**Background**

Laboratories that test sunscreen and creams still spread each sample by hand, and the result changes with the person. They need a six-axis collaborative robot arm with a spreading finger, standing on a lift column. It works beside laboratory staff without a fence, and its height must suit benches, test panels and seated people.

**Goals**

- Reach 500 mm from the base axis with the tool pointing down.
- Carry 3 kg at the tool flange, finger included.
- Turn the base, shoulder and elbow at 180°/s and the three wrist axes at 360°/s.
- Turn the base one full turn each way from its middle position, and the last axis endlessly.
- Return to a taught point within 0.1 mm.
- Press down with a chosen force of up to 30 N, held within 2 N.
- Touch with a soft tip 15 to 20 mm wide that stays on when wet with cream and comes off without tools.
- Set the arm's mounting face anywhere from 600 to 900 mm above the floor.
- Hold the full payload when power fails, yet give way to a hard push by hand.

**Constraints**

- 3,000 a year.
- Tool face to ISO 9409-1-50-4-M6, with an eight-pin M8 connector beside it for other tools.
- An existing control cabinet supplies 48 V DC at no more than 6 A and talks over RS-485. It also drives the column.
- IP54 for the arm. It is wiped down daily, so nothing outside may snag a sleeve or collect cream.
- Gaps that close as the column comes down must stay at least 25 mm wide, so that they can't crush a finger (ISO 13854).
- At most 30 kg without the cabinet, so that two people can carry it.

## Design

**Torque at full stretch**

The shoulder decides the arm. I split the reach into an upper arm of 243.55 mm and a forearm of 213.2 mm, then 85.35 mm to the last axis. At the worst wrist angle the flange is 243.55 + 213.2 + √(85.35² + 92.1²) = 582 mm from the shoulder axis, so the payload alone asks 3 × 9.81 × 0.582 = 17 N m. With the arm's own mass I estimate 35.5 N m at the shoulder, 17 at the elbow and 5 at wrist 1.

A frameless motor 60 mm across gives 0.55 N m lasting. Behind a 50:1 gear at 70 % efficiency that is 19 N m, which is too little. At 100:1 it is 38.5 N m, and 180°/s needs 3,000 rpm. I choose strain wave gears: they give 100:1 in one stage without backlash, and they leave the middle hollow for wires.

One joint size throughout would save tooling, but a large joint weighs about 2.0 kg against 0.8 kg for a small one. Three large wrists would add 3.6 kg at about half a metre, or 18 N m, and the shoulder would need over 50 N m. So there are three sizes with one layout:

| Joints | Barrel | Load, estimated | Motor through gear | Gear's mean limit | Peak |
|---|---|---|---|---|---|
| Base, shoulder | 87 mm | 35.5 N m at the shoulder | 38.5 N m | 39 N m | 54 N m |
| Elbow | 73 mm | 17 N m | 24.5 N m | 27 N m | 28 N m |
| Wrists | 63 mm | 5 N m | 9.1 N m | 8.9 N m | 11 N m |

The wrist's size 11 gear could not carry the elbow, which gets a size 17 with a short cup.

One crossed roller bearing carries each output. On the large joint's 50 mm raceway, 35.5 N m is a pair of forces of about 710 N. The supplier must confirm the moment rating. The upper arm tube, 64 mm outside and 54 mm inside, sees 35,500 / 12,700 = 2.8 MPa, so its size serves stiffness and the wires.

**Joints side by side**

A fork round each joint would need a second bearing and would close off the end where the electronics sit. I put a side port on each barrel instead: output at one end, lid at the other. The upper arm runs 120 mm beside the base axis and the forearm comes back 93 mm, which leaves 93 − 32 − 26 = 35 mm between the tubes. The lid's rim slopes, so it clears the port and still opens deep on the other side.

Six housings an arm make 18,000 a year in four shapes. I die-cast them in A380, with draft inside and walls from 2.2 mm at the rim, and machine only seats, faces and holes. The elbow bend has a curved inside that no steel core can leave, so it is gravity-cast in A356 on a sand core. The arm tubes are turned from extruded 6061, the lids moulded in PC-ABS. Links join by a spigot in a sleeve with radial screws, hidden under a rubber ring. Two screws stand 5° off the pattern, so a link fits one way only.

**Holding, and giving way**

A pin drops between the spokes of a steel star on the motor shaft, and a solenoid lifts it. A star fixed to the shaft would pass the whole blow to the gear and could never be pushed round. I clamp it between bronze washers under a wave spring. In the large joints this clutch is shimmed to slip at 0.60 to 0.70 N m, so it holds at least 0.60 × 100 = 60 N m at the joint. With the gear's losses it gives way by an estimated 100 N m, about 200 N at half a metre.

There is a price. With four spokes the rotor may turn 90° before it is caught. That is 0.9° at the joint, or about 9 mm at full stretch from the shoulder alone. The wrists have two spokes and may turn 1.8°. With elbow and wrist 1 the flange may drop 18 mm; whether that is allowed is still to be asked of the buyer.

**Wires that twist**

External cables would snag and collect cream, so everything runs through the hollow shafts. Slip rings in all joints would allow endless turning, but a capsule ring that fits carries 2 A a way and the supply chain must bear 6 A. Only the last axis gets one, behind a 0.75 A fuse. Elsewhere the loom twists. In the base, 360° over 205 mm is about 1,760° a metre, against an estimated 2,550 for fine-stranded AWG20. Wrist 2 twists its thinner wires most, by 2,000° a metre. Ties keep the twist off the plugs.

Each joint board reads two absolute encoder rings, one on the motor and one on a tube fixed to the output. With 18 bits, one step at full reach with the tool down is 558 × 2π / 262,144 = 0.013 mm.

**Feeling the cream**

Motor current could stand in for a force sensor, but gear losses near 30 % of 35 N m hide about 10 N m, or some 19 N at the tool. I put a three-spoke sensor in 7075-T6 just behind the tool flange, with strain gauges on it.

The finger is an adapter on the standard face, a 10 mm stainless stem and a silicone cap. The cap's bore is 0.4 mm under the stem, and its bead sits in a groove. Bare screw heads would hold cream, so the two radial screws are sunk, and silicone plugs close them and the notches of the adapter's four bolts. At the fingertip, 30 N sideways asks wrist 1 for 30 × 0.235 = 7.1 N m. With about 1.4 N m of own weight that is 8.5 of its 8.9 N m, which weighing must confirm. Pressing down takes only 30 × 0.085 = 2.6 N m.

**Height**

The column is bought: three tubes, a lower stage of 225 mm and an upper one of 250 mm, 1,500 N each, with self-locking screws. With 250 mm below as well, the upper collar's 1 mm ledge would come right down on the lower collar. Four posts in the outer tube stop the middle tube 25 mm higher. The whole machine with payload weighs about 300 N. A 12 mm aluminium plate joins foot and column.

**Assembly and service**

Each joint is built, threaded with its loom and tested on the bench, clutch slip included. The base joint goes on the foot and is plugged in from below. An O-ring is pressed into the foot's mouth, and the foot is bolted down. The arm then grows outward link by link. The lids close once the last link is on, and three screws open each one for service.

**Check against the brief**

- Reach: met. With the tool down, √(542² + 131²) = 558 mm, though fully stretched it works at one height only.
- Payload: not shown. On estimated masses the shoulder has 8 % to spare with the payload's centre at the flange, and less further out. The arm must be weighed and that sum redone.
- Speeds: 3,000 and 6,000 rpm take an estimated 36 to 40 of the 48 V; the gears' speed limits are to be confirmed, and all tested under load. All axes at peak would need over 600 W, so the cabinet must plan moves within 48 × 6 = 288 W.
- Base turn and endless last axis: met in travel; loom life to be tested.
- Return within 0.1 mm: to be tested.
- Force within 2 N: to be tested. The flange's foam seal loads the sensor with some 10 N, which is tared.
- Tip: width met, 17 mm; its pull-off by hand and its grip when wet are to be tested.
- Height: met, 555 to 1,030 mm.
- Power failure: holding is met on estimated friction, 60 against 35.5, 28 against 17 and 9 against 5 N m. The push needed is hard, and is to be tested.
- No fence: open. The clutch's 200 N is over the 140 N that ISO/TS 15066 allows on a trapped hand. Lower force limits for drives and column must be worked out and measured.
- Tool face and connector: met, four M6 on 50 mm and an M8 with eight pins. Supply: met within those 288 W, but does the cabinet have the column's 24 V driver? The buyer must say.
- IP54: to be tested. Water that creeps under the foot would run into its open room, so an O-ring seals it against the plate, pressed from 2 to 1.5 mm.
- Smooth outside: missed in part. No wires run outside the arm, and the finger's screws lie under plugs, but the screw pockets in lids and foot, eight threads in the plate's edge and the open tool connector can collect cream. The supply cable leaves at the foot. Soft plugs must close the pockets and threads flush, and a cap the connector. The pockets are open to the side, and the lids' are shallow too, so how the plugs hold under daily wiping has to be worked out and tested. The notches of the finger's bolts are open to the side too. Their plugs grip the bolt heads, and that hold is to be tested as well. The cable needs a smooth guard down the column; how it follows the stroke, and keeps its own closing gaps at 25 mm or more, has to be worked out. The model that follows lacks the plugs for pockets and threads, the cap and the cable guard, and all hold up its release.
- Finger gaps: met at nominal size only. The plate stays 25 mm over the upper collar, and that collar's ledge 25 mm over the lower one. Longer posts and a higher lower end of the upper stage must make room for tolerances. The cable guard's own gaps are open, as said above.
- Mass: 27 kg estimated without the cable guard, which takes its share of the 3 kg to spare; to be weighed with it.

Three more weak spots remain. By friction the hub screws carry about 100 N m in the large joints and 50 N m in the elbow, no more than the clutches' upper limits. Either their dowels are shown to carry the rest, or the clutches are shimmed lower. The upper arm can't point straight down: its tube passes 88 mm from the base axis and the plate reaches 98 mm. The elbow folds to 160° only. Neither joint has a stop, so limits in the controller guard both. They keep the upper arm 40° off straight down, where its tube clears the plate by 28 mm and the elbow by 14 mm, and the elbow within its 160°.

design.py (build123d, millimetres) builds the pieces and their assembly, and ends with product, the parts list, where each made piece names the folder of its shop programs. Its other words: bodies: what moves as one, the first standing still; joins: how the copies of a body hold; joints: a tree, each at 0 in the pose drawn; stops: copies that meet at the end of a range; couples: gears, screws, belts and cables; springs: their two ends; order: each copy with the way it comes from, and how far; show: about six seconds of the product at work; stands: false if it is held, hung or bolted down; mounted: what a wall, door or bench holds; yearly: how many are made in a year; spec: the ratings, loads, sizes and flows of such a product; drives: what moves each axis; tools: tool points with their payload; unit: two parts of one bought reducer or screw; harnesses: wires and cables with their ends, holds and runs, cut to length; tolerances: datums, sizes and fits that matter, by piece. Part 1 of 3:

FILE: design.py
"""Six-axis collaborative arm, 3 kg and 500 mm, with a spreading finger, on a lift column."""

from dataclasses import dataclass
from functools import cache
from math import cos, hypot, radians, sin, tan

from build123d import *


# ---- Axes
MOUNT_HEIGHT = 700
SHOULDER_HEIGHT, UPPER_ARM, FOREARM = 151.85, 243.55, 213.2
WRIST_OFFSET, WRIST_LENGTH, FLANGE_LENGTH = 131.05, 85.35, 92.1
SHOULDER_OFFSET, ELBOW_OFFSET = 120, 93
STATION_TURN = -4  # the way the base cable leaves
JOINTS = ["base", "shoulder", "elbow", "wrist 1", "wrist 2", "wrist 3"]
POSE = [-9, -108, -142, -14, 84, -60]  # the controller's joint angles
UPRIGHT = [0, -90, 0, -90, 0, 0]
TURN_LIMIT = 360  # of the joints themselves; the controller also keeps the upper arm 40 degrees off straight down, clear of the column's plate
ELBOW_FOLD = 160  # the elbow has no stop and counts to 360 as well, but folded further its wrist meets the shoulder
RATIO, GEAR_EFFICIENCY = 100, 0.7

# ---- Shop allowances and standard sizes
FIT, PILOT_FIT, GLUE_GAP, SEAT_GAP, LEAD_IN, EDGE = 0.03, 0.08, 0.04, 0.02, 0.5, 0.3
BEARING_PRESS, DOWEL_PRESS, CAM_PRESS, TUBE_PRESS, KEY_PLAY = 0.01, 0.02, 0.025, 0.045, 0.1
CENTRING_FIT = 0.01  # of the splines, the motor plate and the rear bearing: together they hold the cam within 0.01 of the mesh's centre
CAST_STOCK, CORE_DRAFT, CAST_RADIUS, RIB_RADIUS = 0.5, 1.5, 1, 0.55
PITCH = {2: 0.4, 3: 0.5, 4: 0.7, 5: 0.8, 6: 1, 8: 1.25}
CLEARANCE = {2: 2.4, 3: 3.4, 4: 4.5, 5: 5.5, 6: 6.6, 8: 9}
CAP_HEAD = {2: (3.8, 1.5), 3: (5.5, 2.5), 4: (7, 3), 5: (8.5, 4), 6: (10, 5), 8: (13, 6)}  # ISO 4762: head, key
FLAT_HEAD = {3: 5.5, 4: 7.5, 5: 9.2}  # DIN 965
BALL_BEARING = {6801: (12, 14.9, 21, 5), 6802: (15, 17.9, 24, 5), 6803: (17, 19.9, 26, 5), 6804: (20, 23.8, 32, 7)}
STANDOFF_THREAD, STANDOFF_STUD = 5, 6
PLUG = {"VH": (3.96, 8.5, 1), "XH": (2.5, 5.75, 2)}  # JST: pitch, depth, and the contacts that one pole of the supply takes
CLIP_GROOVE, CLIP_WIDTH = {11: 10.5, 12: 11.5, 14: 13.4, 15: 14.3, 16: 15.2, 17: 16.2}, 1.1  # DIN 471
SHIM_D = {12: 18, 15: 22, 17: 24}  # DIN 988

# ---- What all joints share
SEAM_GAP, WEAR_RING, SLEEVE_STEP, SEAT_EXTRA = 1.35, 1, 1, 0.5
SEAM_KEY = 5  # two screws of a seam stand this many degrees off the pattern, so that it fits one way only
BAND_THICK, BAND_STRETCH, BAND_PRESS = 1.2, 1.2, 0.3
RIM_WALL, MOTOR_WALL, DECK, RIB = 2.2, 2.2, 4.5, 5.2
SEAL_WIDTH, HUB_HEIGHT, RELIEF, SHAFT_END, GEAR_PIN = 3, 9, 0.5, 2.6, 3
SEAL_LEAD, TUBE_PLAY, CAM_RECESS, CAM_FLAT, CLUTCH_FLAT = 25, 0.8, 1.2, 0.3, 0.5  # a cone of 25 degrees leads each lip onto its track
POST_ANGLES, LEAD_ANGLE, LEAD_SLOT, CATCH_ANGLE = (60, 180, 300), 20, 7, 222
COILS, MAGNETS, AIR_GAP = 12, 14, 0.4
BOSS_SUNK, BOSS_PROUD, CUP_WALL, HUB_PIN_ANGLES = 3, 2, 0.4, (30, 210)
PLATE_THICK, PLATE_PILOT, PLATE_LIP, BEARING_FLOAT, POST_THREAD = 3, 2, 0.8, 0.2, 6.5
# Heights over the motor plate
SHIM_Z, WASHER_Z, STAR_Z, TOP_WASHER_Z, CLUTCH_Z, BACK_WASHER_Z, CLIP_Z, MOTOR_RING_Z = 0.4, 0.9, 1.4, 2.4, 2.9, 4.5, 5, 6.2
BOARD_Z, OUTPUT_RING_Z, COVER_Z, TUBE_Z = 10, 12.9, 17.6, 17
WASHER, STAR, RING, BOARD, COVER, SHORT_POST, LONG_POST = 0.5, 1, 2.5, 1.6, 2, 6, 12
TRACK, RING_WALL, RING_HUB, RING_KEY, PULLER_GROOVE = 1.5, 2, 3.8, 1.2, (0.8, 1.2)
DRIVE_SLOT, GUARD, GUARD_WIDTH, GUARD_TOP = (2.5, 3), 0.8, 30, 19
CLUTCH_TURNS, CLUTCH_WAVES, CLUTCH_FREE, SPOKE_WIDTH, SPOKE_ROOT = 3, 4, 2.5, (6, 1.5), 5
COVER_ARM, POST_HOLE, BOARD_HOLE, FLOATING_HOLE = 8, 3.1, 3.2, 3.5
CATCH_D, CATCH_TIP_Z, CATCH_STEM, CATCH_COLLAR, CATCH_COLLAR_Z, CATCH_LIFT = 3, 0.8, 2, 5.6, 7.9, 2
GUIDE_D, GUIDE_SPIGOT, GUIDE_CUP, GUIDE_SLOT = 9, (8, 2.8), 7.5, (0.4, 2.9)
GUIDE_FLOOR, GUIDE_TOP, SPOKE_OVER, SPOKE_PLAY = CATCH_COLLAR_Z - 1, BOARD_Z - 0.3, 0.5, 0.5
SOLENOID, SOLENOID_NOSE, SOLENOID_BORE, SPRING_SEAT, PLUNGER_D, PLUNGER_PLAY = (9, 12, 15.5), (6, 3.6), 10, 2.5, 4, 0.3
SOLENOID_PINS = [(x, y) for x in (-3, 3) for y in (-5, 5)]
SPRING_D, SPRING_WIRE, SPRING_COILS, SPRING_FREE = 5.4, 0.35, 5, 10.5  # 0.9 N with the pin down, 1.3 N lifted
SPRING_TOP = BOARD_Z + BOARD + SPRING_SEAT
SPRING_FITTED = SPRING_TOP - CATCH_COLLAR_Z
TIE_MOUNT, TIE_HOLE, TIE_SLOT, TIE_Z = (5, 6, 5), (3.2, 3), (3, 1.5), 14.5
PEG_CORE, PEG_RIBS = 2.4, (3.45, 0.3, 0.8)  # the ribs' diameter, thickness and pitch
SHAFT_SIDE, GUARD_BAR = {"J2": 263, "J4": 133}, (-2, 6)  # the leads' angles over the cover plate; the loom's y on the wire guard, and its holes' pitch
SLIP_RING_D, SLIP_RING_HEIGHT, SLIP_RING_EARS, SLIP_RING_ANGLE = 14, 7.5, 9.3, 10
LID_WALL, LID_BEAD, LID_NOTCH, LID_GAP, LID_PANEL = 2, (1, 3), 6.6, 0.8, 0.4
LID_ROOT = 0.6  # radius inside the lid, round its screw pockets: a larger one would leave sinks outside
FOAM, FOAM_FITTED, FOAM_PLAY = 3, 2, 0.2


@dataclass(frozen=True)
class Size:
    """One size of joint. Its origin is where the side port's axis (+X) meets its own; the lid is at +Z, the output at -Z."""

    name: str
    d: float  # barrel
    end: float  # z of the barrel's output end
    blend: float  # between barrel and port
    rim: tuple  # z on the axis and slope of the lid's seat
    crown: tuple  # z on the axis, slope, edge radius and draft of the lid
    band: float  # width of a seam's sleeve and flat ring
    spigot: float
    seam: tuple  # thread, length and count of the seam's radial screws
    main: tuple  # bore, raceway and width of the crossed roller bearing; the centre tube's collar passes the bore
    gear: tuple  # pitch diameter, tooth width and cup length of the strain wave set
    gear_screws: tuple  # thread, length, count, circle
    gear_pin: float  # angle of the dowel on that circle
    gear_pin_length: float
    hub_screws: tuple  # thread, length, count, circle
    hub_pin: float  # two dowels on that circle
    tube: tuple  # centre tube, outside and inside
    bearings: tuple  # front and rear of the rotor shaft
    motor: tuple  # stator outside and bore, rotor bore
    winding: tuple  # z from and to, overhang beyond the laminations
    plate: float  # z of the motor plate's top
    post_r: float
    flat: float  # plate and board end here, so that wires can rise from the port
    catch_r: float
    spokes: int  # of the brake star; the fast wrists have fewer, so that the star is light and the pin has time to fall
    clutch: tuple  # strip of the wave spring, and its force as fitted
    clutch_rim: float  # width of the friction faces
    encoder: tuple  # diameter of the rings, radius of their readers, and the readers' type
    lid_post: float
    plugs: tuple  # JST series for the supply at the port, the supply at the hollow shaft, and the motor

    r = property(lambda s: s.d / 2)
    port_d = property(lambda s: s.d - 0.4)
    sleeve = property(lambda s: s.d - 2 * SLEEVE_STEP)
    reach = property(lambda s: -s.end + SEAM_GAP + s.band)  # to the shoulder of the next link's sleeve
    ring_width = property(lambda s: s.band + SEAM_GAP - WEAR_RING + BAND_PRESS)
    gear_d = property(lambda s: s.d - 6)
    main_z = property(lambda s: s.end + 0.5)
    main_top = property(lambda s: s.main_z + s.main[2])
    deck = property(lambda s: s.main_top + s.gear[2])
    spline_z = property(lambda s: s.deck - s.gear[1])
    boss_d = property(lambda s: s.hub_screws[3] + s.hub_screws[0] + 3)
    gear_thread = property(lambda s: 2 * s.gear_screws[0] + 0.5)  # through the deck and a boss on it
    gear_head_z = property(lambda s: s.deck + s.gear_thread - s.gear_screws[1])
    gear_pin_z = property(lambda s: s.deck + DECK - s.gear_pin_length)
    hub_head_z = property(lambda s: s.main_top + BOSS_PROUD - s.hub_screws[1])
    hub_pin_length = property(lambda s: s.hub_screws[1] - BOSS_PROUD)  # the screws reach the flexspline first
    front = property(lambda s: BALL_BEARING[s.bearings[0]])
    rear = property(lambda s: BALL_BEARING[s.bearings[1]])
    shaft = property(lambda s: s.front[0])
    cam_seat = property(lambda s: s.shaft - 1)
    ring_seat = property(lambda s: s.shaft - 1.5)
    seal_d = property(lambda s: s.shaft + 6)
    front_z = property(lambda s: s.deck + HUB_HEIGHT - s.front[3])
    rear_z = property(lambda s: s.plate - PLATE_LIP - BEARING_FLOAT - s.rear[3])
    clip_z = property(lambda s: s.plate + CLIP_Z)
    tube_track = property(lambda s: s.tube[0] + 2)
    tube_seal_d = property(lambda s: s.tube_track + 10)
    tube_seal_z = property(lambda s: s.spline_z - SHAFT_END - 0.2)  # its side toward the shaft's end
    encoder_d = property(lambda s: s.encoder[0])
    tie_r = property(lambda s: s.encoder_d / 2 - 3.5)
    shaft_top = property(lambda s: s.plate + MOTOR_RING_Z + RING)
    stack = property(lambda s: (s.winding[0] + s.winding[2], s.winding[1] - s.winding[2]))
    tube_top = property(lambda s: s.plate - PLATE_THICK)  # of the housing's motor tube
    board_r = property(lambda s: s.post_r + 4)
    cover_hole = property(lambda s: s.tube[0] + 0.5)
    cover_top = property(lambda s: s.plate + COVER_Z + COVER)
    lid_seat = property(lambda s: s.cover_top + s.lid_post)
    rim_high = property(lambda s: s.rim[0] + s.r * tan(radians(s.rim[1])))
    rim_low = property(lambda s: 2 * s.rim[0] - s.rim_high)


LARGE = Size("Large", d=87, end=-55, blend=7, rim=(29.5, 20), crown=(54.5, 4.5, 7.5, 1.5), band=8.5, spigot=78, seam=(4, 10, 8),
             main=(15, 50, 11), gear=(43.2, 6.5, 22), gear_screws=(4, 35, 9, 72), gear_pin=100, gear_pin_length=30, hub_screws=(5, 20, 6, 23), hub_pin=4,
             tube=(12, 10), bearings=(6803, 6804), motor=(60, 38, 26), winding=(-14.5, 7.5, 5), plate=13.5, post_r=35.5, flat=31.5,
             catch_r=23, spokes=4, clutch=(0.26, 310), clutch_rim=4, encoder=(34.5, 13.5, "iC-MU150"), lid_post=LONG_POST, plugs=("VH", "VH", "VH"))
MEDIUM = Size("Medium", d=73, end=-43.5, blend=6, rim=(25, 20), crown=(58, 4, 7, 1.5), band=6.5, spigot=66, seam=(3, 8, 8),
              main=(12.5, 41, 10), gear=(43.2, 5, 14.5), gear_screws=(3, 25, 9, 60), gear_pin=100, gear_pin_length=22, hub_screws=(4, 16, 6, 19), hub_pin=3,
              tube=(10, 8.4), bearings=(6802, 6803), motor=(48, 31, 22), winding=(-9, 13, 4.5), plate=20, post_r=29, flat=25.5,
              catch_r=21, spokes=4, clutch=(0.19, 170), clutch_rim=4, encoder=(29, 11.25, "iC-MU"), lid_post=LONG_POST, plugs=("VH", "XH", "VH"))
SMALL = Size("Small", d=63, end=-41, blend=4.5, rim=(27.8, 9), crown=(46, 3, 6, 3), band=6.5, spigot=56, seam=(3, 8, 6),
             main=(10.5, 33, 8), gear=(28, 5, 14), gear_screws=(3, 25, 6, 49), gear_pin=120, gear_pin_length=22, hub_screws=(3, 14, 6, 15.5), hub_pin=2.5,
             tube=(8, 6.4), bearings=(6801, 6802), motor=(38, 24, 19), winding=(-8.5, 7.5, 4), plate=14.5, post_r=23.5, flat=22.5,
             catch_r=19.5, spokes=2, clutch=(0.13, 74), clutch_rim=3, encoder=(29, 11.25, "iC-MU"), lid_post=SHORT_POST, plugs=("XH", "XH", "XH"))
SIZES = [LARGE, LARGE, MEDIUM, SMALL, SMALL, SMALL]

# ---- Links: from a joint's axis to the shoulder of its port's sleeve
LARGE_PORT = SHOULDER_OFFSET - LARGE.reach
ELBOW_PORT = 45
WRIST_PORT = WRIST_LENGTH - SMALL.reach
LONG_WRIST_PORT = WRIST_OFFSET - SHOULDER_OFFSET + ELBOW_OFFSET - SMALL.reach
PORTS = [LARGE_PORT, LARGE_PORT, ELBOW_PORT, WRIST_PORT, LONG_WRIST_PORT, WRIST_PORT]
BEND_RISE, BEND_RUN, BEND_SHORTCUT, BEND_WALL, BEND_STOCK = ELBOW_OFFSET - MEDIUM.reach, 43, 1.2, 4.5, 1
FLARE, FLARE_RADIUS = 0.5, 5  # length of a tube's flare for each mm of diameter, and the radius at its root
UPPER_TUBE = (64, 54, UPPER_ARM - LARGE_PORT - ELBOW_PORT)  # outside, bore, from shoulder to shoulder
LOWER_TUBE = (52, 44, FOREARM - BEND_RUN - WRIST_PORT)

# ---- Base: four M6 on a 110 circle, and a hole and a slot for two 5 mm pins
BASE_D, BASE_FOOT, BASE_NECK, BASE_ROOM, BASE_BORE = 128, 22, 84, (90, 30), 70
BASE_SHOULDER = SHOULDER_HEIGHT - LARGE.reach
BASE_CIRCLE, BASE_BOLT_SEAT, BASE_PIN, BASE_PIN_DEPTH, BASE_PIN_SLOT = 110, 14, 5, 7, 2
POCKET_CENTRE, POCKET_RADIUS, POCKET_FLARE, POCKET_FLOOR = 58, 9.5, 40, 21
FOOT_SEAL = (95, 90.8, 1.5)  # O-ring 92 x 2 as squeezed: outside, inside and height. On the plate it stays clear of the column bolts' sinks
BASE_DRAIN, BASE_SIDE_HOLE = (8, 1.5), (3, -45, 4)  # width and height of the notch; size, angle and height of the hole into one bolt's bore
CABLE_D, CABLE_Z, CABLE_HOLE = 7.5, 11, 8.5
GLAND, GLAND_HEAD, GLAND_SEAL, GLAND_SQUEEZE = (16, 1.5, 8), (17, 3), 7, 0.6  # M16 x 1.5 to EN 60423, and its length
GLAND_CORE, FOOT_TIE_ANGLE = GLAND[0] - GLAND[1], 0
EARTH_R, EARTH_ANGLE, EARTH_THREAD, EARTH_RING, LOCK_WASHER = 40, 90, 9, 0.8, 0.5

# ---- Sensor flange, z as in wrist 3; its face is ISO 9409-1-50-4-M6
FLANGE_D, FLANGE_CIRCLE, FLANGE_RECESS, FLANGE_PIN, FLANGE_THREAD, FLANGE_SINK = 63, 50, (31.5, 6.2), 6, 8, 7
FLANGE_PIN_HOLE = FLANGE_PIN + 0.01  # H7
FLANGE_RIM, FLANGE_BACK, GASKET, GASKET_GAP = -85.4, -80, 1.2, 0.8
SENSOR_NOSE, SENSOR_BORE, LEDGE_D, LEDGE_TOP, SENSOR_TOP, SENSOR_THICK = 59, 54, 40, -68.5, -74, 5
SENSOR_HUB, SENSOR_PILOT, SENSOR_WINDOW, SENSOR_SPOKE, SENSOR_HUB_CIRCLE = 26, 1, 42, 4, 17
SENSOR_HUB_SCREW, SENSOR_HUB_PIN, SENSOR_HUB_PIN_ANGLES, SENSOR_PIN, SENSOR_PIN_ANGLE = (5, 12), (4, 10), (0, 120), (3, 10), 120
SOCKET_Z, SOCKET_FLAT, SOCKET_PAD = -59, 30.3, (-75, -52.5)
TOOL_BOARD_R, TOOL_BOARD_FLAT, TOOL_BOARD_HOLE, TOOL_POST_R = 26.6, 16, 10, 22.7
TOOL_BOARD_Z = LEDGE_TOP + SHORT_POST
TOOL_SOCKETS = {"J1": (-8, 16), "J2": (0, -13), "J3": (-14, 0)}  # slip ring, tool connector, strain gauges

# ---- Spreading finger, z from the flange's face
ADAPTER_THICK, ADAPTER_SEAT, ADAPTER_NOTCH, ADAPTER_SPIGOT = 14, 6, 16, 4
BARREL_D, BARREL_END, NECK_D = 27, -55, 20
COLLAR_D, COLLAR_THICK, COLLAR_FLATS = 43, 14, 38
STEM_D, STEM_TOP, STEM_END = 10, -45, -120
CUP_D, CUP_Z, CUP_THICK, CUP_SCREW_ANGLE = 24, -103, 8, 230
COLLAR_SCREW, CUP_SCREW = (5, 12), (3, 4)  # sunk set screws
COLLAR_PLUG, CUP_PLUG, PLUG_PRESS = 4.3, 2.9, 0.2  # lengths of the plugs over them, and what a plug is pressed on its diameter
TIP_D, TIP_STRETCH, TIP_END = 17, 0.4, -127
TIP_GROOVE = (9, -119, -117)  # diameter, from and to

# ---- Lift column, z from the robot's mounting face: across flats, corner chamfer, top, length
PLATE_FLATS, ADAPTER_PLATE, PLATE_BOLTS, PLATE_BOLT_SEAT, PLATE_EDGE_HOLES, PLATE_CHAMFER = 196, 12, 108, 6.5, 50, 1
PLATE_EDGE_THREAD, PLATE_EDGE_SINK = (5, 10), 5.8  # size and depth, and the countersink of its mouth
PLATE_PIN_ANGLES, PLATE_PIN_SUNK = (165, 345), 10  # two dowels between the column's bolts, bonded into its head with epoxy
OUTER_STAGE, MIDDLE_STAGE, INNER_STAGE = (170, 3, -227, MOUNT_HEIGHT - 227), (153, 15, -138, 465), (135, 16, -ADAPTER_PLATE, 490)
COLUMN_WALL, COLUMN_END, COLUMN_COLLAR, COLUMN_FOOT, STAGE_STROKE = 4, 15, 10, 200, 250  # foot and stroke
FINGER_GAP = 25  # ISO 13854: stays between the plate and the upper collar, and between the collars, when the column is right down
LOWER_DROP = MIDDLE_STAGE[2] - OUTER_STAGE[2] - COLUMN_COLLAR - FINGER_GAP  # how far the middle tube can come down from here
COLUMN_STOPS = (10, 45, MIDDLE_STAGE[2] - MIDDLE_STAGE[3] - LOWER_DROP + MOUNT_HEIGHT - COLUMN_END)  # the posts that stop it: diameter, radius, height
COLUMN_TROUGH, COLUMN_FLUTES, COLLAR_RADIUS = (46, 40, 2.5), (4, 7, 1, 0.4), 4  # mouth, floor and depth; count, pitch, width and depth
GLIDE_PITCH, GLIDE_DROP, GLIDE_SIZE, COLUMN_SCREWS = 90, 22, (6, 12, 2), (70, (33, 83, 133))


# ---- Sketches and features that many pieces share
def polar(r, angle, z=0):
    return (r * cos(radians(angle)), r * sin(radians(angle)), z)


def spaced(count, first=0):
    return [first + 360 * k / count for k in range(count)]


def seam_angles(s):
    first, *others, last = spaced(s.seam[2], 180 / s.seam[2])
    return [first - SEAM_KEY, *others, last + SEAM_KEY]


def gear_angles(s):
    """Between the housing's ribs."""
    return spaced(s.gear_screws[2], 30 if s.gear_screws[2] == 6 else 0)


def corners(profile):
    """A turned outline of (diameter, z) or (diameter, z, chamfer) as (radius, z) points."""
    plain, points = [(p[0] / 2, p[1]) for p in profile], []
    for k, (r, z) in enumerate(plain):
        if len(profile[k]) == 2:
            points.append((r, z))
            continue
        for r2, z2 in (plain[k - 1], plain[(k + 1) % len(plain)]):
            share = profile[k][2] / hypot(r2 - r, z2 - z)
            points.append((r + (r2 - r) * share, z + (z2 - z) * share))
    return points


def section(profile, rounds=(), radius=CAST_RADIUS):
    """The half section to revolve about Z; rounds lists the corners that get a radius."""
    points = corners(profile)
    with BuildSketch(Plane.XZ) as half:
        with BuildLine():
            Polyline(*points, close=True)
        make_face()
        if rounds:
            fillet([half.vertices().sort_by_distance((profile[k][0] / 2, profile[k][1], 0))[0] for k in rounds], radius)
    return half.sketch


def ring_profile(outside, bore, low, high, edge=0):
    return [(d, z, edge) if edge and d else (d, z) for d, z in ((bore, low), (outside, low), (outside, high), (bore, high))]


def rod(d, low, high, mode=Mode.ADD):
    with Locations((0, 0, (low + high) / 2)):
        Cylinder(d / 2, high - low, mode=mode)


def holes(d, r, angles, low, high):
    with Locations(*[polar(r, a) for a in angles]):
        rod(d, low, high, Mode.SUBTRACT)


def drill_depth(thread, depth):
    return depth + 1.7 * PITCH[thread]


def blind_hole(d, depth, tapped=False):
    """A drilled hole from z = 0 down, with its point; a tapped one is drilled deeper than its thread."""
    core, full = (d - PITCH[d], drill_depth(d, depth)) if tapped else (d - 0.2, depth + 0.6)
    with BuildPart() as hole:
        revolve(section([(0, 1), (d, 1), (d, -depth), (core, -depth), (core, -full), (0, -full - 0.3 * core)]), Axis.Z)
    return hole.part


def radial(r, angle, z):
    """A place on a cylinder about Z, with its own z pointing outward."""
    return Rot(0, 0, angle) * Pos(r, 0, z) * Rot(0, 90, 0)


def plain_ring(outside, bore, low, high, edge=0):
    with BuildPart() as ring:
        revolve(section(ring_profile(outside, bore, low, high, edge)), Axis.Z)
    return ring.part


# ---- A seam: a spigot in a sleeve, radial screws under a rubber ring. Its frame stands on the sleeve's shoulder.
def port_seam(port):
    return Plane((port, 0, 0), (0, 0, 1), (1, 0, 0)).location


def sleeve_profile(s, z):
    """From the shoulder over the sleeve's end to the spigot's stop."""
    return [(s.sleeve, z), (s.sleeve, z + s.band), (s.spigot, z + s.band, LEAD_IN), (s.spigot, z - SEAT_EXTRA)]


def seam_places(s, r):
    return [radial(r, a, s.band / 2) for a in seam_angles(s)]


def sink_for(thread):
    return FLAT_HEAD[thread] + 0.3


def seam_thread(s):
    return s.seam[1] - (s.sleeve - s.spigot) / 2 + 2 * PITCH[s.seam[0]]


def cut_sleeve(s, seam):
    """Machines a cast end to a sleeve."""
    waste = [(s.d + 4, 0), *sleeve_profile(s, 0), (0, -SEAT_EXTRA), (0, s.band + 3), (s.d + 4, s.band + 3)]
    revolve(seam * section(waste), Axis.Z.located(seam), mode=Mode.SUBTRACT)


def countersunk_hole(d, sink, depth):
    with BuildPart() as hole:
        revolve(section([(0, 0.1), (sink + 0.2, 0.1), (d, (d - sink) / 2), (d, -depth), (0, -depth)]), Axis.Z)
    return hole.part


def drill_sleeve(s, seam):
    hole = countersunk_hole(s.seam[0] + 0.2, sink_for(s.seam[0]), 5)
    with Locations(*[seam * place for place in seam_places(s, s.sleeve / 2)]):
        add(hole, mode=Mode.SUBTRACT)


def sink_holes(places, d, depth, tapped=True):
    hole = blind_hole(d, depth, tapped)
    with Locations(*places):
        add(hole, mode=Mode.SUBTRACT)


def tap_spigot(s, seam):
    sink_holes([seam * place for place in seam_places(s, s.spigot / 2)], s.seam[0], seam_thread(s))


# ---- Joint housing: a die casting with three cores
def rim_plane(s, lift=0):
    return Plane(Pos(0, 0, s.rim[0]) * Rot(0, -s.rim[1], 0)).offset(lift)


def taper(length, angle=CORE_DRAFT):
    """What draft takes off a diameter."""
    return 2 * length * tan(radians(angle))


def barrel_bore(s, z):
    return s.d - 2 * RIM_WALL - taper(s.rim_high - z, 1.2)


def radial_wedge(width, z_wide, z_narrow, angle, r, rounded=False):
    """The drafted cross section of a rib, boss or slot, at radius r."""
    narrow = width - taper(abs(z_wide - z_narrow), 1.2)
    with BuildSketch(Plane.YZ.offset(r)) as wedge:
        with BuildLine():
            Polyline((-width / 2, z_wide), (width / 2, z_wide), (narrow / 2, z_narrow), (-narrow / 2, z_narrow), close=True)
        make_face()
        if rounded:
            fillet(wedge.vertices().group_by(Axis.Y)[-1], CAST_RADIUS)
    return Rot(0, 0, angle) * wedge.sketch


@cache
def gear_core(s):
    mouth, floor, pin = s.gear_d - 0.6, s.deck - CAST_STOCK, s.seal_d - 2 * CAST_STOCK
    with BuildPart() as core:
        revolve(section([(0, s.end - 2), (mouth, s.end - 2), (mouth - taper(floor - s.end, 1.2), floor), (pin, floor),
                         (pin - 0.4, s.front_z + CAST_STOCK), (0, s.front_z + CAST_STOCK)], rounds=(2,)), Axis.Z)
    return core.part


@cache
def motor_core(s):
    """The room under the lid, round the motor tube and inside it."""
    floor, top, hub = s.deck + DECK, s.tube_top + CAST_STOCK, s.deck + HUB_HEIGHT
    seat, bore, tube = s.front[2] - 2 * CAST_STOCK, s.motor[0] - 0.6, s.motor[0] + 2 * MOTOR_WALL
    lean, high = taper(top - floor, 1.2), s.rim_high + 3
    with BuildPart() as core:
        revolve(section([(0, s.front_z + CAST_STOCK), (seat - 0.4, s.front_z + CAST_STOCK), (seat, hub), (seat + 5.4, hub),
                         (seat + 5.8, floor), (bore - lean, floor), (bore, top), (tube, top), (tube + lean, floor),
                         (barrel_bore(s, floor), floor), (barrel_bore(s, high), high), (0, high)], rounds=(4, 5, 8, 9)), Axis.Z)
        for angle in POST_ANGLES:  # ribs that carry the standoffs
            rib = radial_wedge(RIB + lean, floor - 1, top, angle, s.motor[0] / 2 + 0.5)
            extrude(rib, 14, dir=polar(1, angle), mode=Mode.SUBTRACT)
        for angle in gear_angles(s):  # bosses of the gear screws, from the motor tube to the barrel
            boss = radial_wedge(2 * s.gear_screws[0] + 0.2, floor - 1, s.deck + s.gear_thread, angle, s.motor[0] / 2 + 0.5, rounded=True)
            extrude(boss, 14, dir=polar(1, angle), mode=Mode.SUBTRACT)
        flanks = [face for face in core.faces().filter_by(GeomType.PLANE) if abs(face.normal_at().Z) < 0.1]
        fillet([edge for face in flanks for edge in face.edges().sort_by(Axis.Z)[:-1] if edge.center().Z < s.tube_top], RIB_RADIUS)
        slot = radial_wedge(LEAD_SLOT, top + 1, s.stack[1] - 1, LEAD_ANGLE, s.motor[0] / 2 - 2)
        extrude(slot, 5.5, dir=polar(1, LEAD_ANGLE))  # for the motor's leads
    return core.part


@cache
def port_core(s, port):
    """The side port, with a window into the barrel above the deck."""
    depth, mouth, neck = port - (s.r - RIM_WALL) * cos(radians(50)), s.spigot - 2 * CAST_STOCK, s.spigot - 2.5
    with BuildPart() as gear_wall:
        rod(s.d, -s.d, s.deck + 15)
        split(bisect_by=Plane(Pos(s.r, 0, s.deck + s.gear_thread + CAST_RADIUS) * Rot(0, 3, 0)), keep=Keep.BOTTOM)
    with BuildPart() as core:
        outline = [(0, s.band + 2), (mouth, s.band + 2), (mouth - 0.4, 0), (neck, 0), (neck - taper(depth), -depth), (0, -depth)]
        revolve(port_seam(port) * section(outline), Axis.X)
        add(gear_wall.part, mode=Mode.SUBTRACT)
        barrel = section([(0, -s.r), (barrel_bore(s, -s.r), -s.r), (barrel_bore(s, s.r), s.r), (0, s.r)])
        revolve(barrel, Axis.Z, mode=Mode.SUBTRACT)
    return core.part


@cache
def housing_skin(s, port):
    with BuildPart() as skin:
        with BuildSketch(Plane.XY.offset(s.end - CAST_STOCK).rotated((0, 0, 180))):
            Circle(s.r)
        extrude(amount=2 * s.d)
        with BuildSketch(Plane((0, 0, 0), (0, 0, -1), (1, 0, 0))):
            Circle(s.port_d / 2)
        extrude(amount=port + s.band + CAST_STOCK)
        fillet(skin.edges().filter_by(GeomType.BSPLINE), s.blend)
        split(bisect_by=rim_plane(s), keep=Keep.BOTTOM)
        if s.tube_top > s.rim_low:  # motor tube and rib rise past the rim's deep side, and carry the motor plate all round
            d, low, top = 2 * s.post_r + RIB, s.rim_low - 1, s.tube_top + CAST_STOCK
            revolve(section([(0, low), (d + taper(top - low), low), (d, top), (0, top)]), Axis.Z)
    return skin.part


def make_housing(s, port):
    with BuildPart() as housing:
        add(housing_skin(s, port))
        for core in (gear_core(s), motor_core(s), port_core(s, port)):
            add(core, mode=Mode.SUBTRACT)
        # Output end: face, gear bore, the relief over the wave generator and the seal's seat
        revolve(section([(0, s.end - 2), (s.d + 2, s.end - 2), (s.d + 2, s.end), (s.gear_d, s.end, LEAD_IN), (s.gear_d, s.deck),
                         (s.gear[0] + 2, s.deck), (s.gear[0] + 2, s.deck + RELIEF), (s.seal_d, s.deck + RELIEF, EDGE),
                         (s.seal_d, s.front_z + 1), (0, s.front_z + 1)]), Axis.Z, mode=Mode.SUBTRACT)
        # Lid end: seats of the front bearing, stator and motor plate
        hub, faced = s.deck + HUB_HEIGHT, 2 * s.board_r + 0.6
        revolve(section([(0, s.front_z), (s.front[2] - BEARING_PRESS, s.front_z), (s.front[2] - BEARING_PRESS, hub - EDGE),
                         (s.front[2] + 4 * EDGE, hub + EDGE), (s.front[2] + 4 * EDGE, s.stack[0]), (s.motor[0], s.stack[0]),
                         (s.motor[0], s.tube_top, EDGE), (faced, s.tube_top), (faced, s.plate), (0, s.plate)]), Axis.Z, mode=Mode.SUBTRACT)
        holes(s.gear_screws[0], s.gear_screws[3] / 2, gear_angles(s), s.deck, s.deck + s.gear_thread + 1.5)
        holes(GEAR_PIN - DOWEL_PRESS, s.gear_screws[3] / 2, [s.gear_pin], s.deck, s.deck + DECK + 1.5)
        sink_holes([polar(s.post_r, a, s.tube_top) for a in POST_ANGLES], 3, POST_THREAD)
        cut_sleeve(s, port_seam(port))
        drill_sleeve(s, port_seam(port))
    return housing.part


# ---- Lid and seals
def lid_dome(s, inset):
    top, slope, edge, draft = s.crown
    low, high = s.rim_low - 4, top + 8
    with BuildPart() as dome:
        d = s.d - 2 * inset + taper(4, draft)
        revolve(section([(0, low), (d, low), (d - taper(high - low, draft), high), (0, high)]), Axis.Z)
        split(bisect_by=Plane(Pos(0, 0, top - inset) * Rot(0, -slope, 0)), keep=Keep.BOTTOM)
        fillet(dome.faces().sort_by(Axis.Z)[-1].edges(), edge - inset)
    return dome.part


def lid_notches(s, width, floor):
    """The three screw pockets, open to the side."""
    with BuildPart() as notches:
        with BuildSketch(Plane.XY.offset(floor)):
            with PolarLocations(s.post_r + 7, 3, POST_ANGLES[0]):
                SlotCenterToCenter(14, width)
        extrude(amount=16, taper=-3)
    return notches.part


def lid_panel(s):
    """The raised field on the deep side, under the screw."""
    with BuildPart() as panel:
        with BuildSketch(Plane.XY.offset(s.rim_low - 4)):
            with Locations((-s.r, 0)):
                Rectangle(12, s.d / 4)
        extrude(amount=s.lid_seat - s.rim_low + 1, taper=CORE_DRAFT)
        add(lid_dome(s, -LID_PANEL), mode=Mode.INTERSECT)
    return panel.part


@cache
def lid_skin(s):
    with BuildPart() as skin:
        add(lid_dome(s, -LID_BEAD[0]))
        split(bisect_by=rim_plane(s, LID_GAP + LID_BEAD[1]), keep=Keep.BOTTOM)
        fillet(skin.faces().sort_by(Axis.Z)[-1].edges(), LID_BEAD[0] / 2)
        add(lid_dome(s, 0))
        add(lid_panel(s))
        split(bisect_by=rim_plane(s, LID_GAP), keep=Keep.TOP)
        add(lid_notches(s, LID_NOTCH, s.lid_seat + LID_WALL), mode=Mode.SUBTRACT)
    return skin.part


@cache
def lid_room(s):
    with BuildPart() as room:
        add(lid_dome(s, 0))  # the gasket's seat, behind the bead
        split(bisect_by=rim_plane(s, FOAM_FITTED), keep=Keep.BOTTOM)
        add(lid_dome(s, LID_WALL))
        add(lid_notches(s, LID_NOTCH + 3, s.lid_seat), mode=Mode.SUBTRACT)
        fillet(room.edges(Select.NEW), LID_ROOT)
        with Locations(*[polar(s.post_r, a) for a in POST_ANGLES]):
            rod(CLEARANCE[3], s.lid_seat - 1, s.lid_seat + LID_WALL)
    return room.part


def make_lid(s):
    with BuildPart() as lid:
        add(lid_skin(s))
        add(lid_room(s), mode=Mode.SUBTRACT)
    return lid.part


def gasket_radii(s):
    """Outer and inner ellipse of the slanted rim."""
    return [(r / cos(radians(s.rim[1])), r) for r in (s.r - FOAM_PLAY, s.r - FOAM_PLAY - FOAM)]


def gasket_place(s):
    """On the rim, and centred in the lid's seat."""
    return rim_plane(s).location * Pos((LID_GAP + FOAM_FITTED) / 2 * tan(radians(s.rim[1])), 0, 0)


def make_lid_gasket(s):
    outer, inner = gasket_radii(s)
    with BuildPart() as gasket:
        with BuildSketch():
            Ellipse(*outer)
            Ellipse(*inner, mode=Mode.SUBTRACT)
        extrude(amount=FOAM)
    return gasket.part


def make_flat_ring(s):
    """Stretched over the screws; at a turning seam its edge presses the wear ring against the housing."""
    return plain_ring(s.sleeve + 2 * BAND_THICK, s.sleeve - BAND_STRETCH, 0, s.ring_width)


def wear_ring_profile(s):
    return ring_profile(s.port_d, s.spigot + 0.1, s.end - WEAR_RING, s.end)


def make_wear_ring(s):
    with BuildPart() as ring:
        revolve(section(wear_ring_profile(s)), Axis.Z)
    return ring.part


# ---- Output side of a joint
def output_flange_profile(s):
    face, back, pilot = -s.reach - SEAT_EXTRA, s.end - 0.3, s.main_top - BOSS_SUNK - 0.3
    pocket, boss, seat = s.hub_screws[3] + CAP_HEAD[s.hub_screws[0]][0] + 6, s.main[1] - 3, s.tube[0] - TUBE_PRESS
    pilot_d = s.main[0] - TUBE_PRESS  # the pressed tube swells the pilot to a close sliding fit in the main bearing
    return [(pocket, face, LEAD_IN), (s.spigot - PILOT_FIT, face, LEAD_IN), (s.spigot - PILOT_FIT, back), (boss, back), (boss, s.main_z),
            (pilot_d, s.main_z), (pilot_d, pilot, EDGE), (seat, pilot, EDGE),
            (seat, s.hub_head_z + 1), (s.tube[1], s.hub_head_z + 1), (s.tube[1], s.hub_head_z, LEAD_IN), (pocket, s.hub_head_z)]


def make_output_flange(s):
    """The dowels are pressed into this piece alone. They slide in bearing and flexspline, so it goes on and comes off by hand."""
    thread, _, count, circle = s.hub_screws
    with BuildPart() as flange:
        revolve(section(output_flange_profile(s)), Axis.Z)
        holes(CLEARANCE[thread], circle / 2, spaced(count), s.hub_head_z, s.main_z)
        holes(s.hub_pin - DOWEL_PRESS, circle / 2, HUB_PIN_ANGLES, s.hub_head_z, s.main_z)
        tap_spigot(s, Pos(0, 0, -s.reach))
    return flange.part


def seal_lead(step):
    """The length of the cone that leads a lip over this step in diameter."""
    return step / 2 / tan(radians(SEAL_LEAD))


def centre_tube_profile(s, stock=0):
    outside, track, bore, edge = s.tube[0] + stock, s.tube_track + stock, s.tube[1], 0.25
    low, collar, cone, high = s.hub_head_z + 1, s.main_top - BOSS_SUNK, s.tube_seal_z - 1.4, s.plate + TUBE_Z
    return [(bore, low, edge), (outside, low, edge + stock / 2), (outside, collar), (track, collar), (track, cone - seal_lead(stock)),
            (outside, cone + seal_lead(s.tube_track - outside)), (outside, high, edge + stock / 2), (bore, high, edge)]


def make_centre_tube(s):
    """Pressed into the output flange, it stands free in the rotor shaft, guards the wires, and carries the output's angle to the board.
    It is hardened to 50 HRC. The seal runs on a raised, plunge-ground collar, so the slotted end passes clear of the lip."""
    with BuildPart() as tube:
        revolve(section(centre_tube_profile(s)), Axis.Z)
        with Locations((0, 0, s.plate + TUBE_Z)):  # the slot keys and seats the encoder ring, and on wrist 3 turns the slip ring
            Box(s.shaft, DRIVE_SLOT[0], 2 * DRIVE_SLOT[1], mode=Mode.SUBTRACT)
    return tube.part


def make_wire_bush(s, hole, length):
    """One in the output flange and one in the cover plate. They are narrower than the centre tube, so the loom bears on them and not on its free end."""
    bore, shank, collar = s.tube[1] - 0.8, hole - GLUE_GAP, hole + 1.5
    with BuildPart() as bush:
        revolve(section([(bore, -length), (shank, -length), (shank, 0), (collar, 0), (collar, 1), (bore, 1)], rounds=(5,)), Axis.Z)
    return bush.part


def make_flange_bush(s):
    return make_wire_bush(s, s.tube[1], 3)


def make_cover_bush(s):
    return make_wire_bush(s, s.cover_hole, COVER)


def gear_holes(s, low, high):
    holes(CLEARANCE[s.gear_screws[0]], s.gear_screws[3] / 2, gear_angles(s), low, high)
    holes(GEAR_PIN + KEY_PLAY, s.gear_screws[3] / 2, [s.gear_pin], low, high)


def gear_spacer_profile(s):
    return ring_profile(s.gear_d - 0.1, 2 * s.gear_screws[3] - s.gear_d - 1, s.main_top, s.spline_z, LEAD_IN)


def make_gear_spacer(s):
    with BuildPart() as spacer:
        revolve(section(gear_spacer_profile(s)), Axis.Z)
        gear_holes(s, s.main_top, s.spline_z)
    return spacer.part


def make_main_bearing_outer(s):
    race, middle = s.main[1] + 0.1, s.main_z + s.main[2] / 2
    with BuildPart() as ring:
        revolve(section([(race, s.main_z), (s.gear_d - CENTRING_FIT, s.main_z, EDGE), (s.gear_d - CENTRING_FIT, s.main_top, EDGE), (race, s.main_top),
                         (race, middle + 2), (race + 4, middle), (race, middle - 2)]), Axis.Z)
        gear_holes(s, s.main_z, s.main_top)
        holes(CAP_HEAD[s.gear_screws[0]][0] + 0.4, s.gear_screws[3] / 2, gear_angles(s), s.main_z, s.gear_head_z)
    return ring.part


def make_main_bearing_inner(s):
    """With its rollers, which stand out as a ridge."""
    (bore, race, width), (thread, _, count, circle) = s.main, s.hub_screws
    middle = s.main_z + width / 2
    with BuildPart() as ring:
        revolve(section([(bore, s.main_z, EDGE), (race, s.main_z), (race, middle - 2), (race + 4, middle), (race, middle + 2), (race, s.main_top),
                         (s.boss_d, s.main_top, EDGE), (s.boss_d, s.main_top - BOSS_SUNK), (bore, s.main_top - BOSS_SUNK)]), Axis.Z)
        holes(CLEARANCE[thread], circle / 2, spaced(count), s.main_z, s.main_top - BOSS_SUNK)
        holes(s.hub_pin + FIT, circle / 2, HUB_PIN_ANGLES, s.main_z, s.main_top - BOSS_SUNK)
    return ring.part


def make_circular_spline(s):
    with BuildPart() as spline:
        revolve(section(ring_profile(s.gear_d - CENTRING_FIT, s.gear[0] + 0.6, s.spline_z, s.deck, LEAD_IN)), Axis.Z)
        gear_holes(s, s.spline_z, s.deck)
    return spline.part


def make_flexspline(s):
    thread, _, count, circle = s.hub_screws
    cup, floor, foot, bore = s.gear[0], s.main_top + BOSS_PROUD, s.main_top - BOSS_SUNK, s.tube_track + 0.5
    with BuildPart() as spline:
        revolve(section([(bore, foot), (s.boss_d - CENTRING_FIT, foot, EDGE), (s.boss_d - CENTRING_FIT, floor - CUP_WALL), (cup, floor - CUP_WALL),
                         (cup, s.spline_z), (cup + 0.5, s.spline_z), (cup + 0.5, s.deck), (cup - 2 * CUP_WALL, s.deck),
                         (cup - 2 * CUP_WALL, floor), (bore, floor)]), Axis.Z)
        holes(thread, circle / 2, spaced(count), foot, floor)
        holes(s.hub_pin + FIT, circle / 2, HUB_PIN_ANGLES, foot, floor)
    return spline.part


def shaft_hole(d, flat, play, low, high):
    """A bore on the rotor shaft: its round centres the piece, and its two flats turn it."""
    with BuildSketch(Plane.XY.offset(low)) as bore:
        Circle((d + play) / 2)
        Rectangle(d - 2 * flat + max(play, FIT), 2 * d, mode=Mode.INTERSECT)
    extrude(bore.sketch, high - low, mode=Mode.SUBTRACT)


def make_wave_generator(s):
    """Pressed on the shaft's ground end, up to the ends of its flats; its collar carries the seal that runs on the centre tube."""
    outside = s.gear[0] - 2 * CUP_WALL - 0.1
    with BuildPart() as cam:
        revolve(section(ring_profile(outside, 0, s.spline_z, s.deck, EDGE)), Axis.Z)
        revolve(section(ring_profile(s.tube_seal_d + 2.5, s.tube_seal_d, s.tube_seal_z - SEAL_WIDTH, s.spline_z)), Axis.Z)
        with BuildSketch(Plane.XY.offset(s.deck - 1)):  # the thin bearing's track round the oval cam
            Circle(outside / 2 - 1)
            Ellipse(outside / 2 - 3.2, outside / 2 - 3.8, mode=Mode.SUBTRACT)
        extrude(amount=1, mode=Mode.SUBTRACT)
        shaft_hole(s.cam_seat, CAM_FLAT, -CAM_PRESS, s.spline_z, s.deck)
        rod(s.shaft + 0.4, s.deck - CAM_RECESS, s.deck, Mode.SUBTRACT)
    return cam.part


# ---- Motor
def clip_grooves(s):
    """The shaft's diameter at each, and where it begins."""
    return [(s.cam_seat, s.spline_z - CLIP_WIDTH), (s.shaft, s.clip_z - 0.1)]


def rotor_shaft_profile(s, stock=0):
    """Hardened; stock is left on the seats and on the seal's track, which are ground.
    The cam's seat, with its groove and flats, is narrower than the seal's free lip, and a cone leads from it to the track."""
    low, high, bore, front, collar = s.spline_z - SHAFT_END, s.shaft_top, s.tube[0] + TUBE_PLAY, s.deck + HUB_HEIGHT, s.stack[0] - 1
    cam, shaft, seat, ring = (d + stock for d in (s.cam_seat, s.shaft, s.motor[2] - GLUE_GAP, s.ring_seat))
    front_seat, rear_seat = (d + BEARING_PRESS + stock for d in (s.shaft, s.rear[0]))
    return [(bore, low, EDGE), (cam, low, EDGE), (cam, s.deck - seal_lead(s.shaft - cam)), (shaft, s.deck + seal_lead(stock)),
            (shaft, s.front_z - 0.4), (front_seat, s.front_z), (front_seat, front), (s.shaft + 2.4, front), (s.shaft + 2.4, collar - 1.4),
            (s.motor[2] + 1.5, collar - 1.4), (s.motor[2] + 1.5, collar), (seat, collar), (seat, s.rear_z - 1.2), (s.rear[0] + 2.2, s.rear_z - 0.6),
            (s.rear[0] + 2.2, s.rear_z), (rear_seat, s.rear_z), (rear_seat, s.plate + SHIM_Z, EDGE), (shaft, s.plate + SHIM_Z),
            (shaft, high - TRACK), (ring, high - TRACK), (ring, high, EDGE), (bore, high, EDGE)]


def shaft_flats(s):
    """Two drive the wave generator, two the washers and the encoder: their distance from the axis, their shoulder and the shaft's end."""
    return [(s.cam_seat / 2 - CAM_FLAT, s.deck - CAM_RECESS, s.spline_z - SHAFT_END), (s.shaft / 2 - CLUTCH_FLAT, s.plate + SHIM_Z, s.shaft_top)]


def make_rotor_shaft(s):
    with BuildPart() as shaft:
        revolve(section(rotor_shaft_profile(s)), Axis.Z)
        for d, z in clip_grooves(s):
            revolve(section(ring_profile(d + 1, CLIP_GROOVE[d], z, z + CLIP_WIDTH)), Axis.Z, mode=Mode.SUBTRACT)
        for x, z, end in shaft_flats(s):
            with BuildSketch(Plane.XY.offset(z)):
                with PolarLocations(x + 2, 2):
                    Rectangle(4, s.shaft)
            extrude(amount=end - z, mode=Mode.SUBTRACT)
    return shaft.part


def make_stator(s):
    outside, bore, _ = s.motor
    inner, outer = bore / 2 + 0.8, outside / 2 - 1.8
    with BuildPart() as stator:
        revolve(section(ring_profile(outside - GLUE_GAP, bore, *s.stack)), Axis.Z)
        with BuildSketch(Plane.XY.offset(s.winding[0])):
            with PolarLocations(0, COILS, LEAD_ANGLE):
                Polygon((inner, -0.23 * inner), (outer - 0.3, -0.22 * outer), (outer - 0.3, 0.22 * outer), (inner, 0.23 * inner), align=None)
        extrude(amount=s.winding[1] - s.winding[0])
        with BuildSketch(Plane.XY.offset(s.stack[0])):  # slot openings
            with PolarLocations(bore / 2, COILS, LEAD_ANGLE + 180 / COILS):
                Rectangle(1.4, 1.2)
        extrude(amount=s.stack[1] - s.stack[0], mode=Mode.SUBTRACT)
    return stator.part


def make_rotor(s):
    r = s.motor[1] / 2 - AIR_GAP
    with BuildPart() as rotor:
        with BuildSketch(Plane.XY.offset(s.stack[0] - 1)):
            Circle(r)
            Circle(s.motor[2] / 2, mode=Mode.SUBTRACT)
            with PolarLocations(r, MAGNETS):  # gaps between the magnets
                Rectangle(2.6, 0.8, mode=Mode.SUBTRACT)
        extrude(amount=s.stack[1] - s.stack[0] + 2)
    return rotor.part


def motor_plate_profile(s):
    seat, pilot = s.rear[2] + CENTRING_FIT, s.tube_top - PLATE_PILOT
    return [(seat, s.rear_z, EDGE), (seat + 4, s.rear_z), (seat + 4, pilot), (s.motor[0] - CENTRING_FIT, pilot, EDGE), (s.motor[0] - CENTRING_FIT, s.tube_top),
            (2 * s.board_r - 1, s.tube_top), (2 * s.board_r - 1, s.plate, EDGE), (seat - 3, s.plate), (seat - 3, s.plate - PLATE_LIP),
            (seat, s.plate - PLATE_LIP)]


def make_motor_plate(s):
    with BuildPart() as plate:
        revolve(section(motor_plate_profile(s)), Axis.Z)
        split(bisect_by=Plane.YZ.offset(s.flat), keep=Keep.BOTTOM)
        holes(POST_HOLE, s.post_r, POST_ANGLES, s.rear_z, s.plate)
        holes(GUIDE_SPIGOT[0], s.catch_r, [CATCH_ANGLE], s.rear_z, s.plate)
    return plate.part


def make_lip_seal(shaft, outside):
    """Its open side is at z = 0."""
    with BuildPart() as seal:
        revolve(section([(shaft, 0.4), (shaft + 1.6, 0.4), (shaft + 2.6, SEAL_WIDTH - 1), (outside - 2, SEAL_WIDTH - 1), (outside - 2, 0),
                         (outside, 0), (outside, SEAL_WIDTH), (shaft + 1.2, SEAL_WIDTH), (shaft, 1)]), Axis.Z)
    return seal.part


def make_bearing_inner(number):
    bore, split_d, _, width = BALL_BEARING[number]
    return plain_ring(split_d, bore, 0, width, EDGE)


def make_bearing_outer(number):
    _, split_d, outside, width = BALL_BEARING[number]
    return plain_ring(outside, split_d + 0.1, 0, width, EDGE)

# ---- Brake, encoders and board
def star_outline(s):
    """Of hardened strip, with spokes tapered for even stress. A pin that falls at top speed stops the star's own 36 mJ (30 in the large joints)
    with 1100 MPa at most in one spoke; the strip springs back from 1400."""
    hub, tip, (root, end) = s.shaft / 2 + s.clutch_rim, s.catch_r + SPOKE_OVER, SPOKE_WIDTH
    with BuildSketch() as star:
        Circle(hub)
        with PolarLocations(0, s.spokes, CATCH_ANGLE + 180 / s.spokes):
            Polygon((hub - 1, -root / 2), (tip, -end / 2), (tip, end / 2), (hub - 1, root / 2), align=None)
        by_radius = star.vertices().sort_by_distance((0, 0, 0))
        fillet(by_radius[:2 * s.spokes], SPOKE_ROOT)
        fillet(star.vertices().sort_by_distance((0, 0, 0))[-2 * s.spokes:], 0.5)
    return star.sketch


def make_brake_star(s):
    with BuildPart() as star:
        extrude(star_outline(s), STAR)
        rod(s.shaft + 0.2, 0, STAR, Mode.SUBTRACT)
    return star.part


def make_friction_washer(s):
    with BuildPart() as washer:
        rod(s.shaft + 2 * s.clutch_rim, 0, WASHER)
        shaft_hole(s.shaft, CLUTCH_FLAT, KEY_PLAY, 0, WASHER)
    return washer.part


def make_clutch_shim(s):
    """The thickest, for the least friction; each 0.1 mm less takes a ninth off the spring's force."""
    return plain_ring(SHIM_D[s.shaft], s.shaft + KEY_PLAY, 0, WASHER_Z - SHIM_Z)


def make_clutch_spring(s):
    """A wave spring of three nested turns, pressed 0.9 mm. The washers are fitted with the gear's grease (friction 0.10 to 0.17), and each
    clutch is run in and shimmed to slip at 0.60 to 0.70, 0.28 to 0.35 or 0.09 to 0.11 N m. With no help from the gear's losses the joint then
    holds 60, 28 or 9 N m against a load of 36, 17 or 5; with them it gives way by 100, 50 or 16, under the 108, 71 or 25 that its gear bears."""
    thick, pressed, steps = CLUTCH_TURNS * s.clutch[0], 0.2, 12
    swing = BACK_WASHER_Z - CLUTCH_Z + 2 * pressed - thick
    with BuildPart() as wave:
        for k in range(steps + 1):
            with BuildSketch(Plane.XZ.rotated((0, 0, 360 / CLUTCH_WAVES * k / steps))):
                with Locations((s.shaft / 2 + 0.3, swing * sin(radians(180 * k / steps)) ** 2 - pressed)):
                    Rectangle(s.clutch_rim - 0.8, thick, align=Align.MIN)
        loft()
    with BuildPart() as spring:
        with PolarLocations(0, CLUTCH_WAVES):
            add(wave.part)
    return spring.part


def make_circlip(d):
    groove = CLIP_GROOVE[d] / 2 - 0.04  # it springs onto the groove's floor
    with BuildPart() as clip:
        with BuildSketch():
            with Locations((-0.3, 0)):
                Circle(groove + 1.7)
            with Locations((groove + 1.5, 2), (groove + 1.5, -2)):
                Circle(1.6)
                Circle(0.8, mode=Mode.SUBTRACT)
            Circle(groove, mode=Mode.SUBTRACT)
            with Locations((groove, 0)):
                Rectangle(8, 1.2, mode=Mode.SUBTRACT)
        extrude(amount=1)
    return clip.part


def brake_guide_profile():
    spigot, depth = GUIDE_SPIGOT[0] + FIT, GUIDE_SPIGOT[1]
    return [(CATCH_D, -depth), (spigot, -depth, EDGE), (spigot, 0), (GUIDE_D, 0), (GUIDE_D, GUIDE_TOP), (GUIDE_CUP, GUIDE_TOP, EDGE),
            (GUIDE_CUP, GUIDE_FLOOR), (CATCH_D, GUIDE_FLOOR)]


def make_brake_guide():
    """Pressed into the motor plate, it holds the pin just over the star through its whole stroke, and centres the solenoid's nose."""
    with BuildPart() as guide:
        revolve(section(brake_guide_profile()), Axis.Z)
        with Locations((SPOKE_OVER + SPOKE_PLAY, 0, GUIDE_SLOT[0])):  # the spokes pass here
            Box(GUIDE_D, GUIDE_D, GUIDE_SLOT[1] - GUIDE_SLOT[0], align=(Align.MAX, Align.CENTER, Align.MIN), mode=Mode.SUBTRACT)
    return guide.part


def brake_pin_profile(stock=0):
    top, stem, shank = CATCH_COLLAR_Z + 4, CATCH_STEM - GLUE_GAP, CATCH_D - FIT + stock
    return [(0, CATCH_TIP_Z), (shank, CATCH_TIP_Z, 0.2), (shank, GUIDE_FLOOR), (CATCH_COLLAR, GUIDE_FLOOR),
            (CATCH_COLLAR, CATCH_COLLAR_Z), (stem, CATCH_COLLAR_Z), (stem, top, EDGE), (0, top)]


def make_brake_pin():
    with BuildPart() as pin:
        revolve(section(brake_pin_profile()), Axis.Z)
    return pin.part


def make_brake_spring():
    return plain_ring(SPRING_D, SPRING_D - 2 * SPRING_WIRE, 0, SPRING_FITTED)


def make_solenoid():
    """Its 48 ohm coil gets the whole 48 V for 50 ms: 1250 ampere-turns, which pull 2.5 N across the 2 mm gap (1.7 N when hot).
    A duty of 15 % then holds the pin up with 1.1 W. The drive first backs the spoke off the pin."""
    bore, nose = SOLENOID_NOSE
    with BuildPart() as solenoid:
        Box(*SOLENOID, align=(Align.CENTER, Align.CENTER, Align.MIN))
        with BuildSketch(Plane.XY.offset(SPRING_SEAT + 0.5)):  # the open frame round the coil
            Rectangle(SOLENOID[0], SOLENOID[1] - 2)
        extrude(amount=SOLENOID[2] - SPRING_SEAT - 1.5, mode=Mode.SUBTRACT)
        rod(SOLENOID[0] - 0.2, 1, SOLENOID[2] - 1)
        rod(GUIDE_CUP - KEY_PLAY, -nose, 0)
        rod(bore, -nose, SPRING_SEAT, Mode.SUBTRACT)
        rod(PLUNGER_D + PLUNGER_PLAY, 0, SOLENOID_BORE, Mode.SUBTRACT)
        with Locations(*SOLENOID_PINS):
            rod(0.8, -BOARD - 1, 0)
    return solenoid.part


def make_plunger():
    with BuildPart() as plunger:
        rod(PLUNGER_D, 0, BOARD_Z + BOARD + SOLENOID_BORE - CATCH_LIFT - CATCH_COLLAR_Z)
        rod(CATCH_STEM, 0, 4.5, Mode.SUBTRACT)
    return plunger.part


def encoder_profile(s, shaft, bore, height):
    """Two magnetised tracks of 32 and 31 pole pairs on a steel back: together they give the absolute angle in 18 bits.
    The reader lies 0.4 mm from them; at the other ring's reader, 3.4 mm further, a thousandth of their field is left."""
    hub = shaft + 2 * RING_WALL
    return [(bore, 0), (s.encoder_d, 0), (s.encoder_d, TRACK), (hub, TRACK), (hub, height), (bore, height)]


def make_motor_encoder(s):
    """It sits on a shoulder of the shaft, which sets its air gap, and is keyed by the flats. Retaining compound of medium strength
    holds it there; a puller takes it off when the clutch is serviced."""
    with BuildPart() as ring:
        revolve(section(encoder_profile(s, s.shaft, s.ring_seat + SEAT_GAP, RING)), Axis.Z)
        shaft_hole(s.shaft, CLUTCH_FLAT, KEY_PLAY, TRACK, RING)
    return ring.part


def make_output_encoder(s):
    """Two keys in its hub keep the joint's zero, and stand on the floor of the tube's slot, which sets the air gap. Retaining compound of
    medium strength fills their play; a puller in the hub's groove takes it off when the board is changed."""
    depth, width = PULLER_GROOVE
    with BuildPart() as ring:
        revolve(section(encoder_profile(s, s.tube[0], s.tube[0] + SEAT_GAP, RING_HUB)), Axis.Z)
        revolve(section(ring_profile(s.encoder_d, s.tube[0] + 2 * (RING_WALL - depth), TRACK, TRACK + width)), Axis.Z, mode=Mode.SUBTRACT)
        with BuildSketch(Plane.XY.offset(TUBE_Z - DRIVE_SLOT[1] - OUTPUT_RING_Z)):
            Rectangle(s.tube[0] + 1, DRIVE_SLOT[0] - GLUE_GAP)
            Circle(s.tube[1] / 2 + KEY_PLAY, mode=Mode.SUBTRACT)
        extrude(amount=RING_KEY)
    return ring.part


def sockets(s):
    """Power and bus toward the port (J1, J3) and toward the hollow shaft (J2, J4), and the motor (J5)."""
    (pitch, depth, contacts), rim = PLUG[s.plugs[0]], s.post_r - PLUG[s.plugs[1]][1] / 2
    x, y, half = s.flat - 1.5 - depth / 2, -2, (contacts - 0.5) * pitch + 3.1
    return {"J1": (x, y), "J2": polar(rim, SHAFT_SIDE["J2"])[:2], "J3": (x, y - half - 3.6),
            "J4": polar(s.post_r - 2, SHAFT_SIDE["J4"])[:2], "J5": (x, y + half + pitch + 3)}


def make_joint_board(s):
    with BuildPart() as board:
        with BuildSketch():
            Circle(s.board_r)
            split(bisect_by=Plane.YZ.offset(s.flat), keep=Keep.BOTTOM)
            Circle(s.tube[0] / 2 + 1, mode=Mode.SUBTRACT)
            with PolarLocations(s.post_r, 3, POST_ANGLES[0]):
                Circle(FLOATING_HOLE / 2, mode=Mode.SUBTRACT)  # the solenoid's nose places the board
            with PolarLocations(s.catch_r, 1, CATCH_ANGLE):
                Circle(GUIDE_CUP / 2, mode=Mode.SUBTRACT)
                with Locations(*SOLENOID_PINS):
                    Circle(0.5, mode=Mode.SUBTRACT)
        extrude(amount=BOARD)
    return board.part


def cover_outline(s):
    with BuildSketch() as cover:
        Circle(s.encoder_d / 2)
        with PolarLocations(s.post_r / 2, 3, POST_ANGLES[0]):
            SlotCenterToCenter(s.post_r, COVER_ARM)
        fillet(cover.vertices().sort_by_distance((0, 0, 0))[:6], 1)
    return cover.sketch


def make_cover_plate(s):
    """Keeps the wires off the output encoder and carries their bush and tie mounts, or on wrist 3 the slip ring."""
    with BuildPart() as cover:
        extrude(cover_outline(s), COVER)
        rod(s.cover_hole, 0, COVER, Mode.SUBTRACT)
        holes(BOARD_HOLE, s.post_r, POST_ANGLES, 0, COVER)
        holes(TIE_HOLE[0], s.tie_r, SHAFT_SIDE.values(), 0, COVER)
        if s is SMALL:
            holes(2, SLIP_RING_EARS, spaced(2, SLIP_RING_ANGLE), 0, COVER)
    return cover.part


def make_tie_mount():
    """Its ribbed peg grips in a plain hole, and the tie passes under its saddle."""
    with BuildPart() as mount:
        Box(*TIE_MOUNT, align=(Align.CENTER, Align.CENTER, Align.MIN))
        fillet(mount.edges().filter_by(Axis.Y).group_by(Axis.Z)[-1], 0.8)
        with Locations((0, 0, TIE_MOUNT[2] - 2)):
            Box(TIE_SLOT[0], TIE_MOUNT[1], TIE_SLOT[1], mode=Mode.SUBTRACT)
        rod(PEG_CORE, -TIE_HOLE[1], 0)
        with Locations(*[(0, 0, -k * PEG_RIBS[2]) for k in (1, 2, 3)]):
            Cylinder(PEG_RIBS[0] / 2, PEG_RIBS[1])
    return mount.part


def make_wire_guard():
    """Stuck to the motor plate's flat and leaning on the board's, it keeps the rising wires from the brake star; they are tied to its bar."""
    with BuildPart() as guard:
        with BuildSketch():
            with Locations(((PLATE_THICK - GUARD_TOP) / 2, 0)):
                RectangleRounded(PLATE_THICK + GUARD_TOP, GUARD_WIDTH, 1)
            with Locations((-TIE_Z, GUARD_BAR[0])):
                with GridLocations(0, GUARD_BAR[1], 1, 2):
                    Circle(TIE_SLOT[0] / 2, mode=Mode.SUBTRACT)
        extrude(amount=GUARD)
    return guard.part


def guard_place(s):
    return radial(s.flat, 0, s.plate)
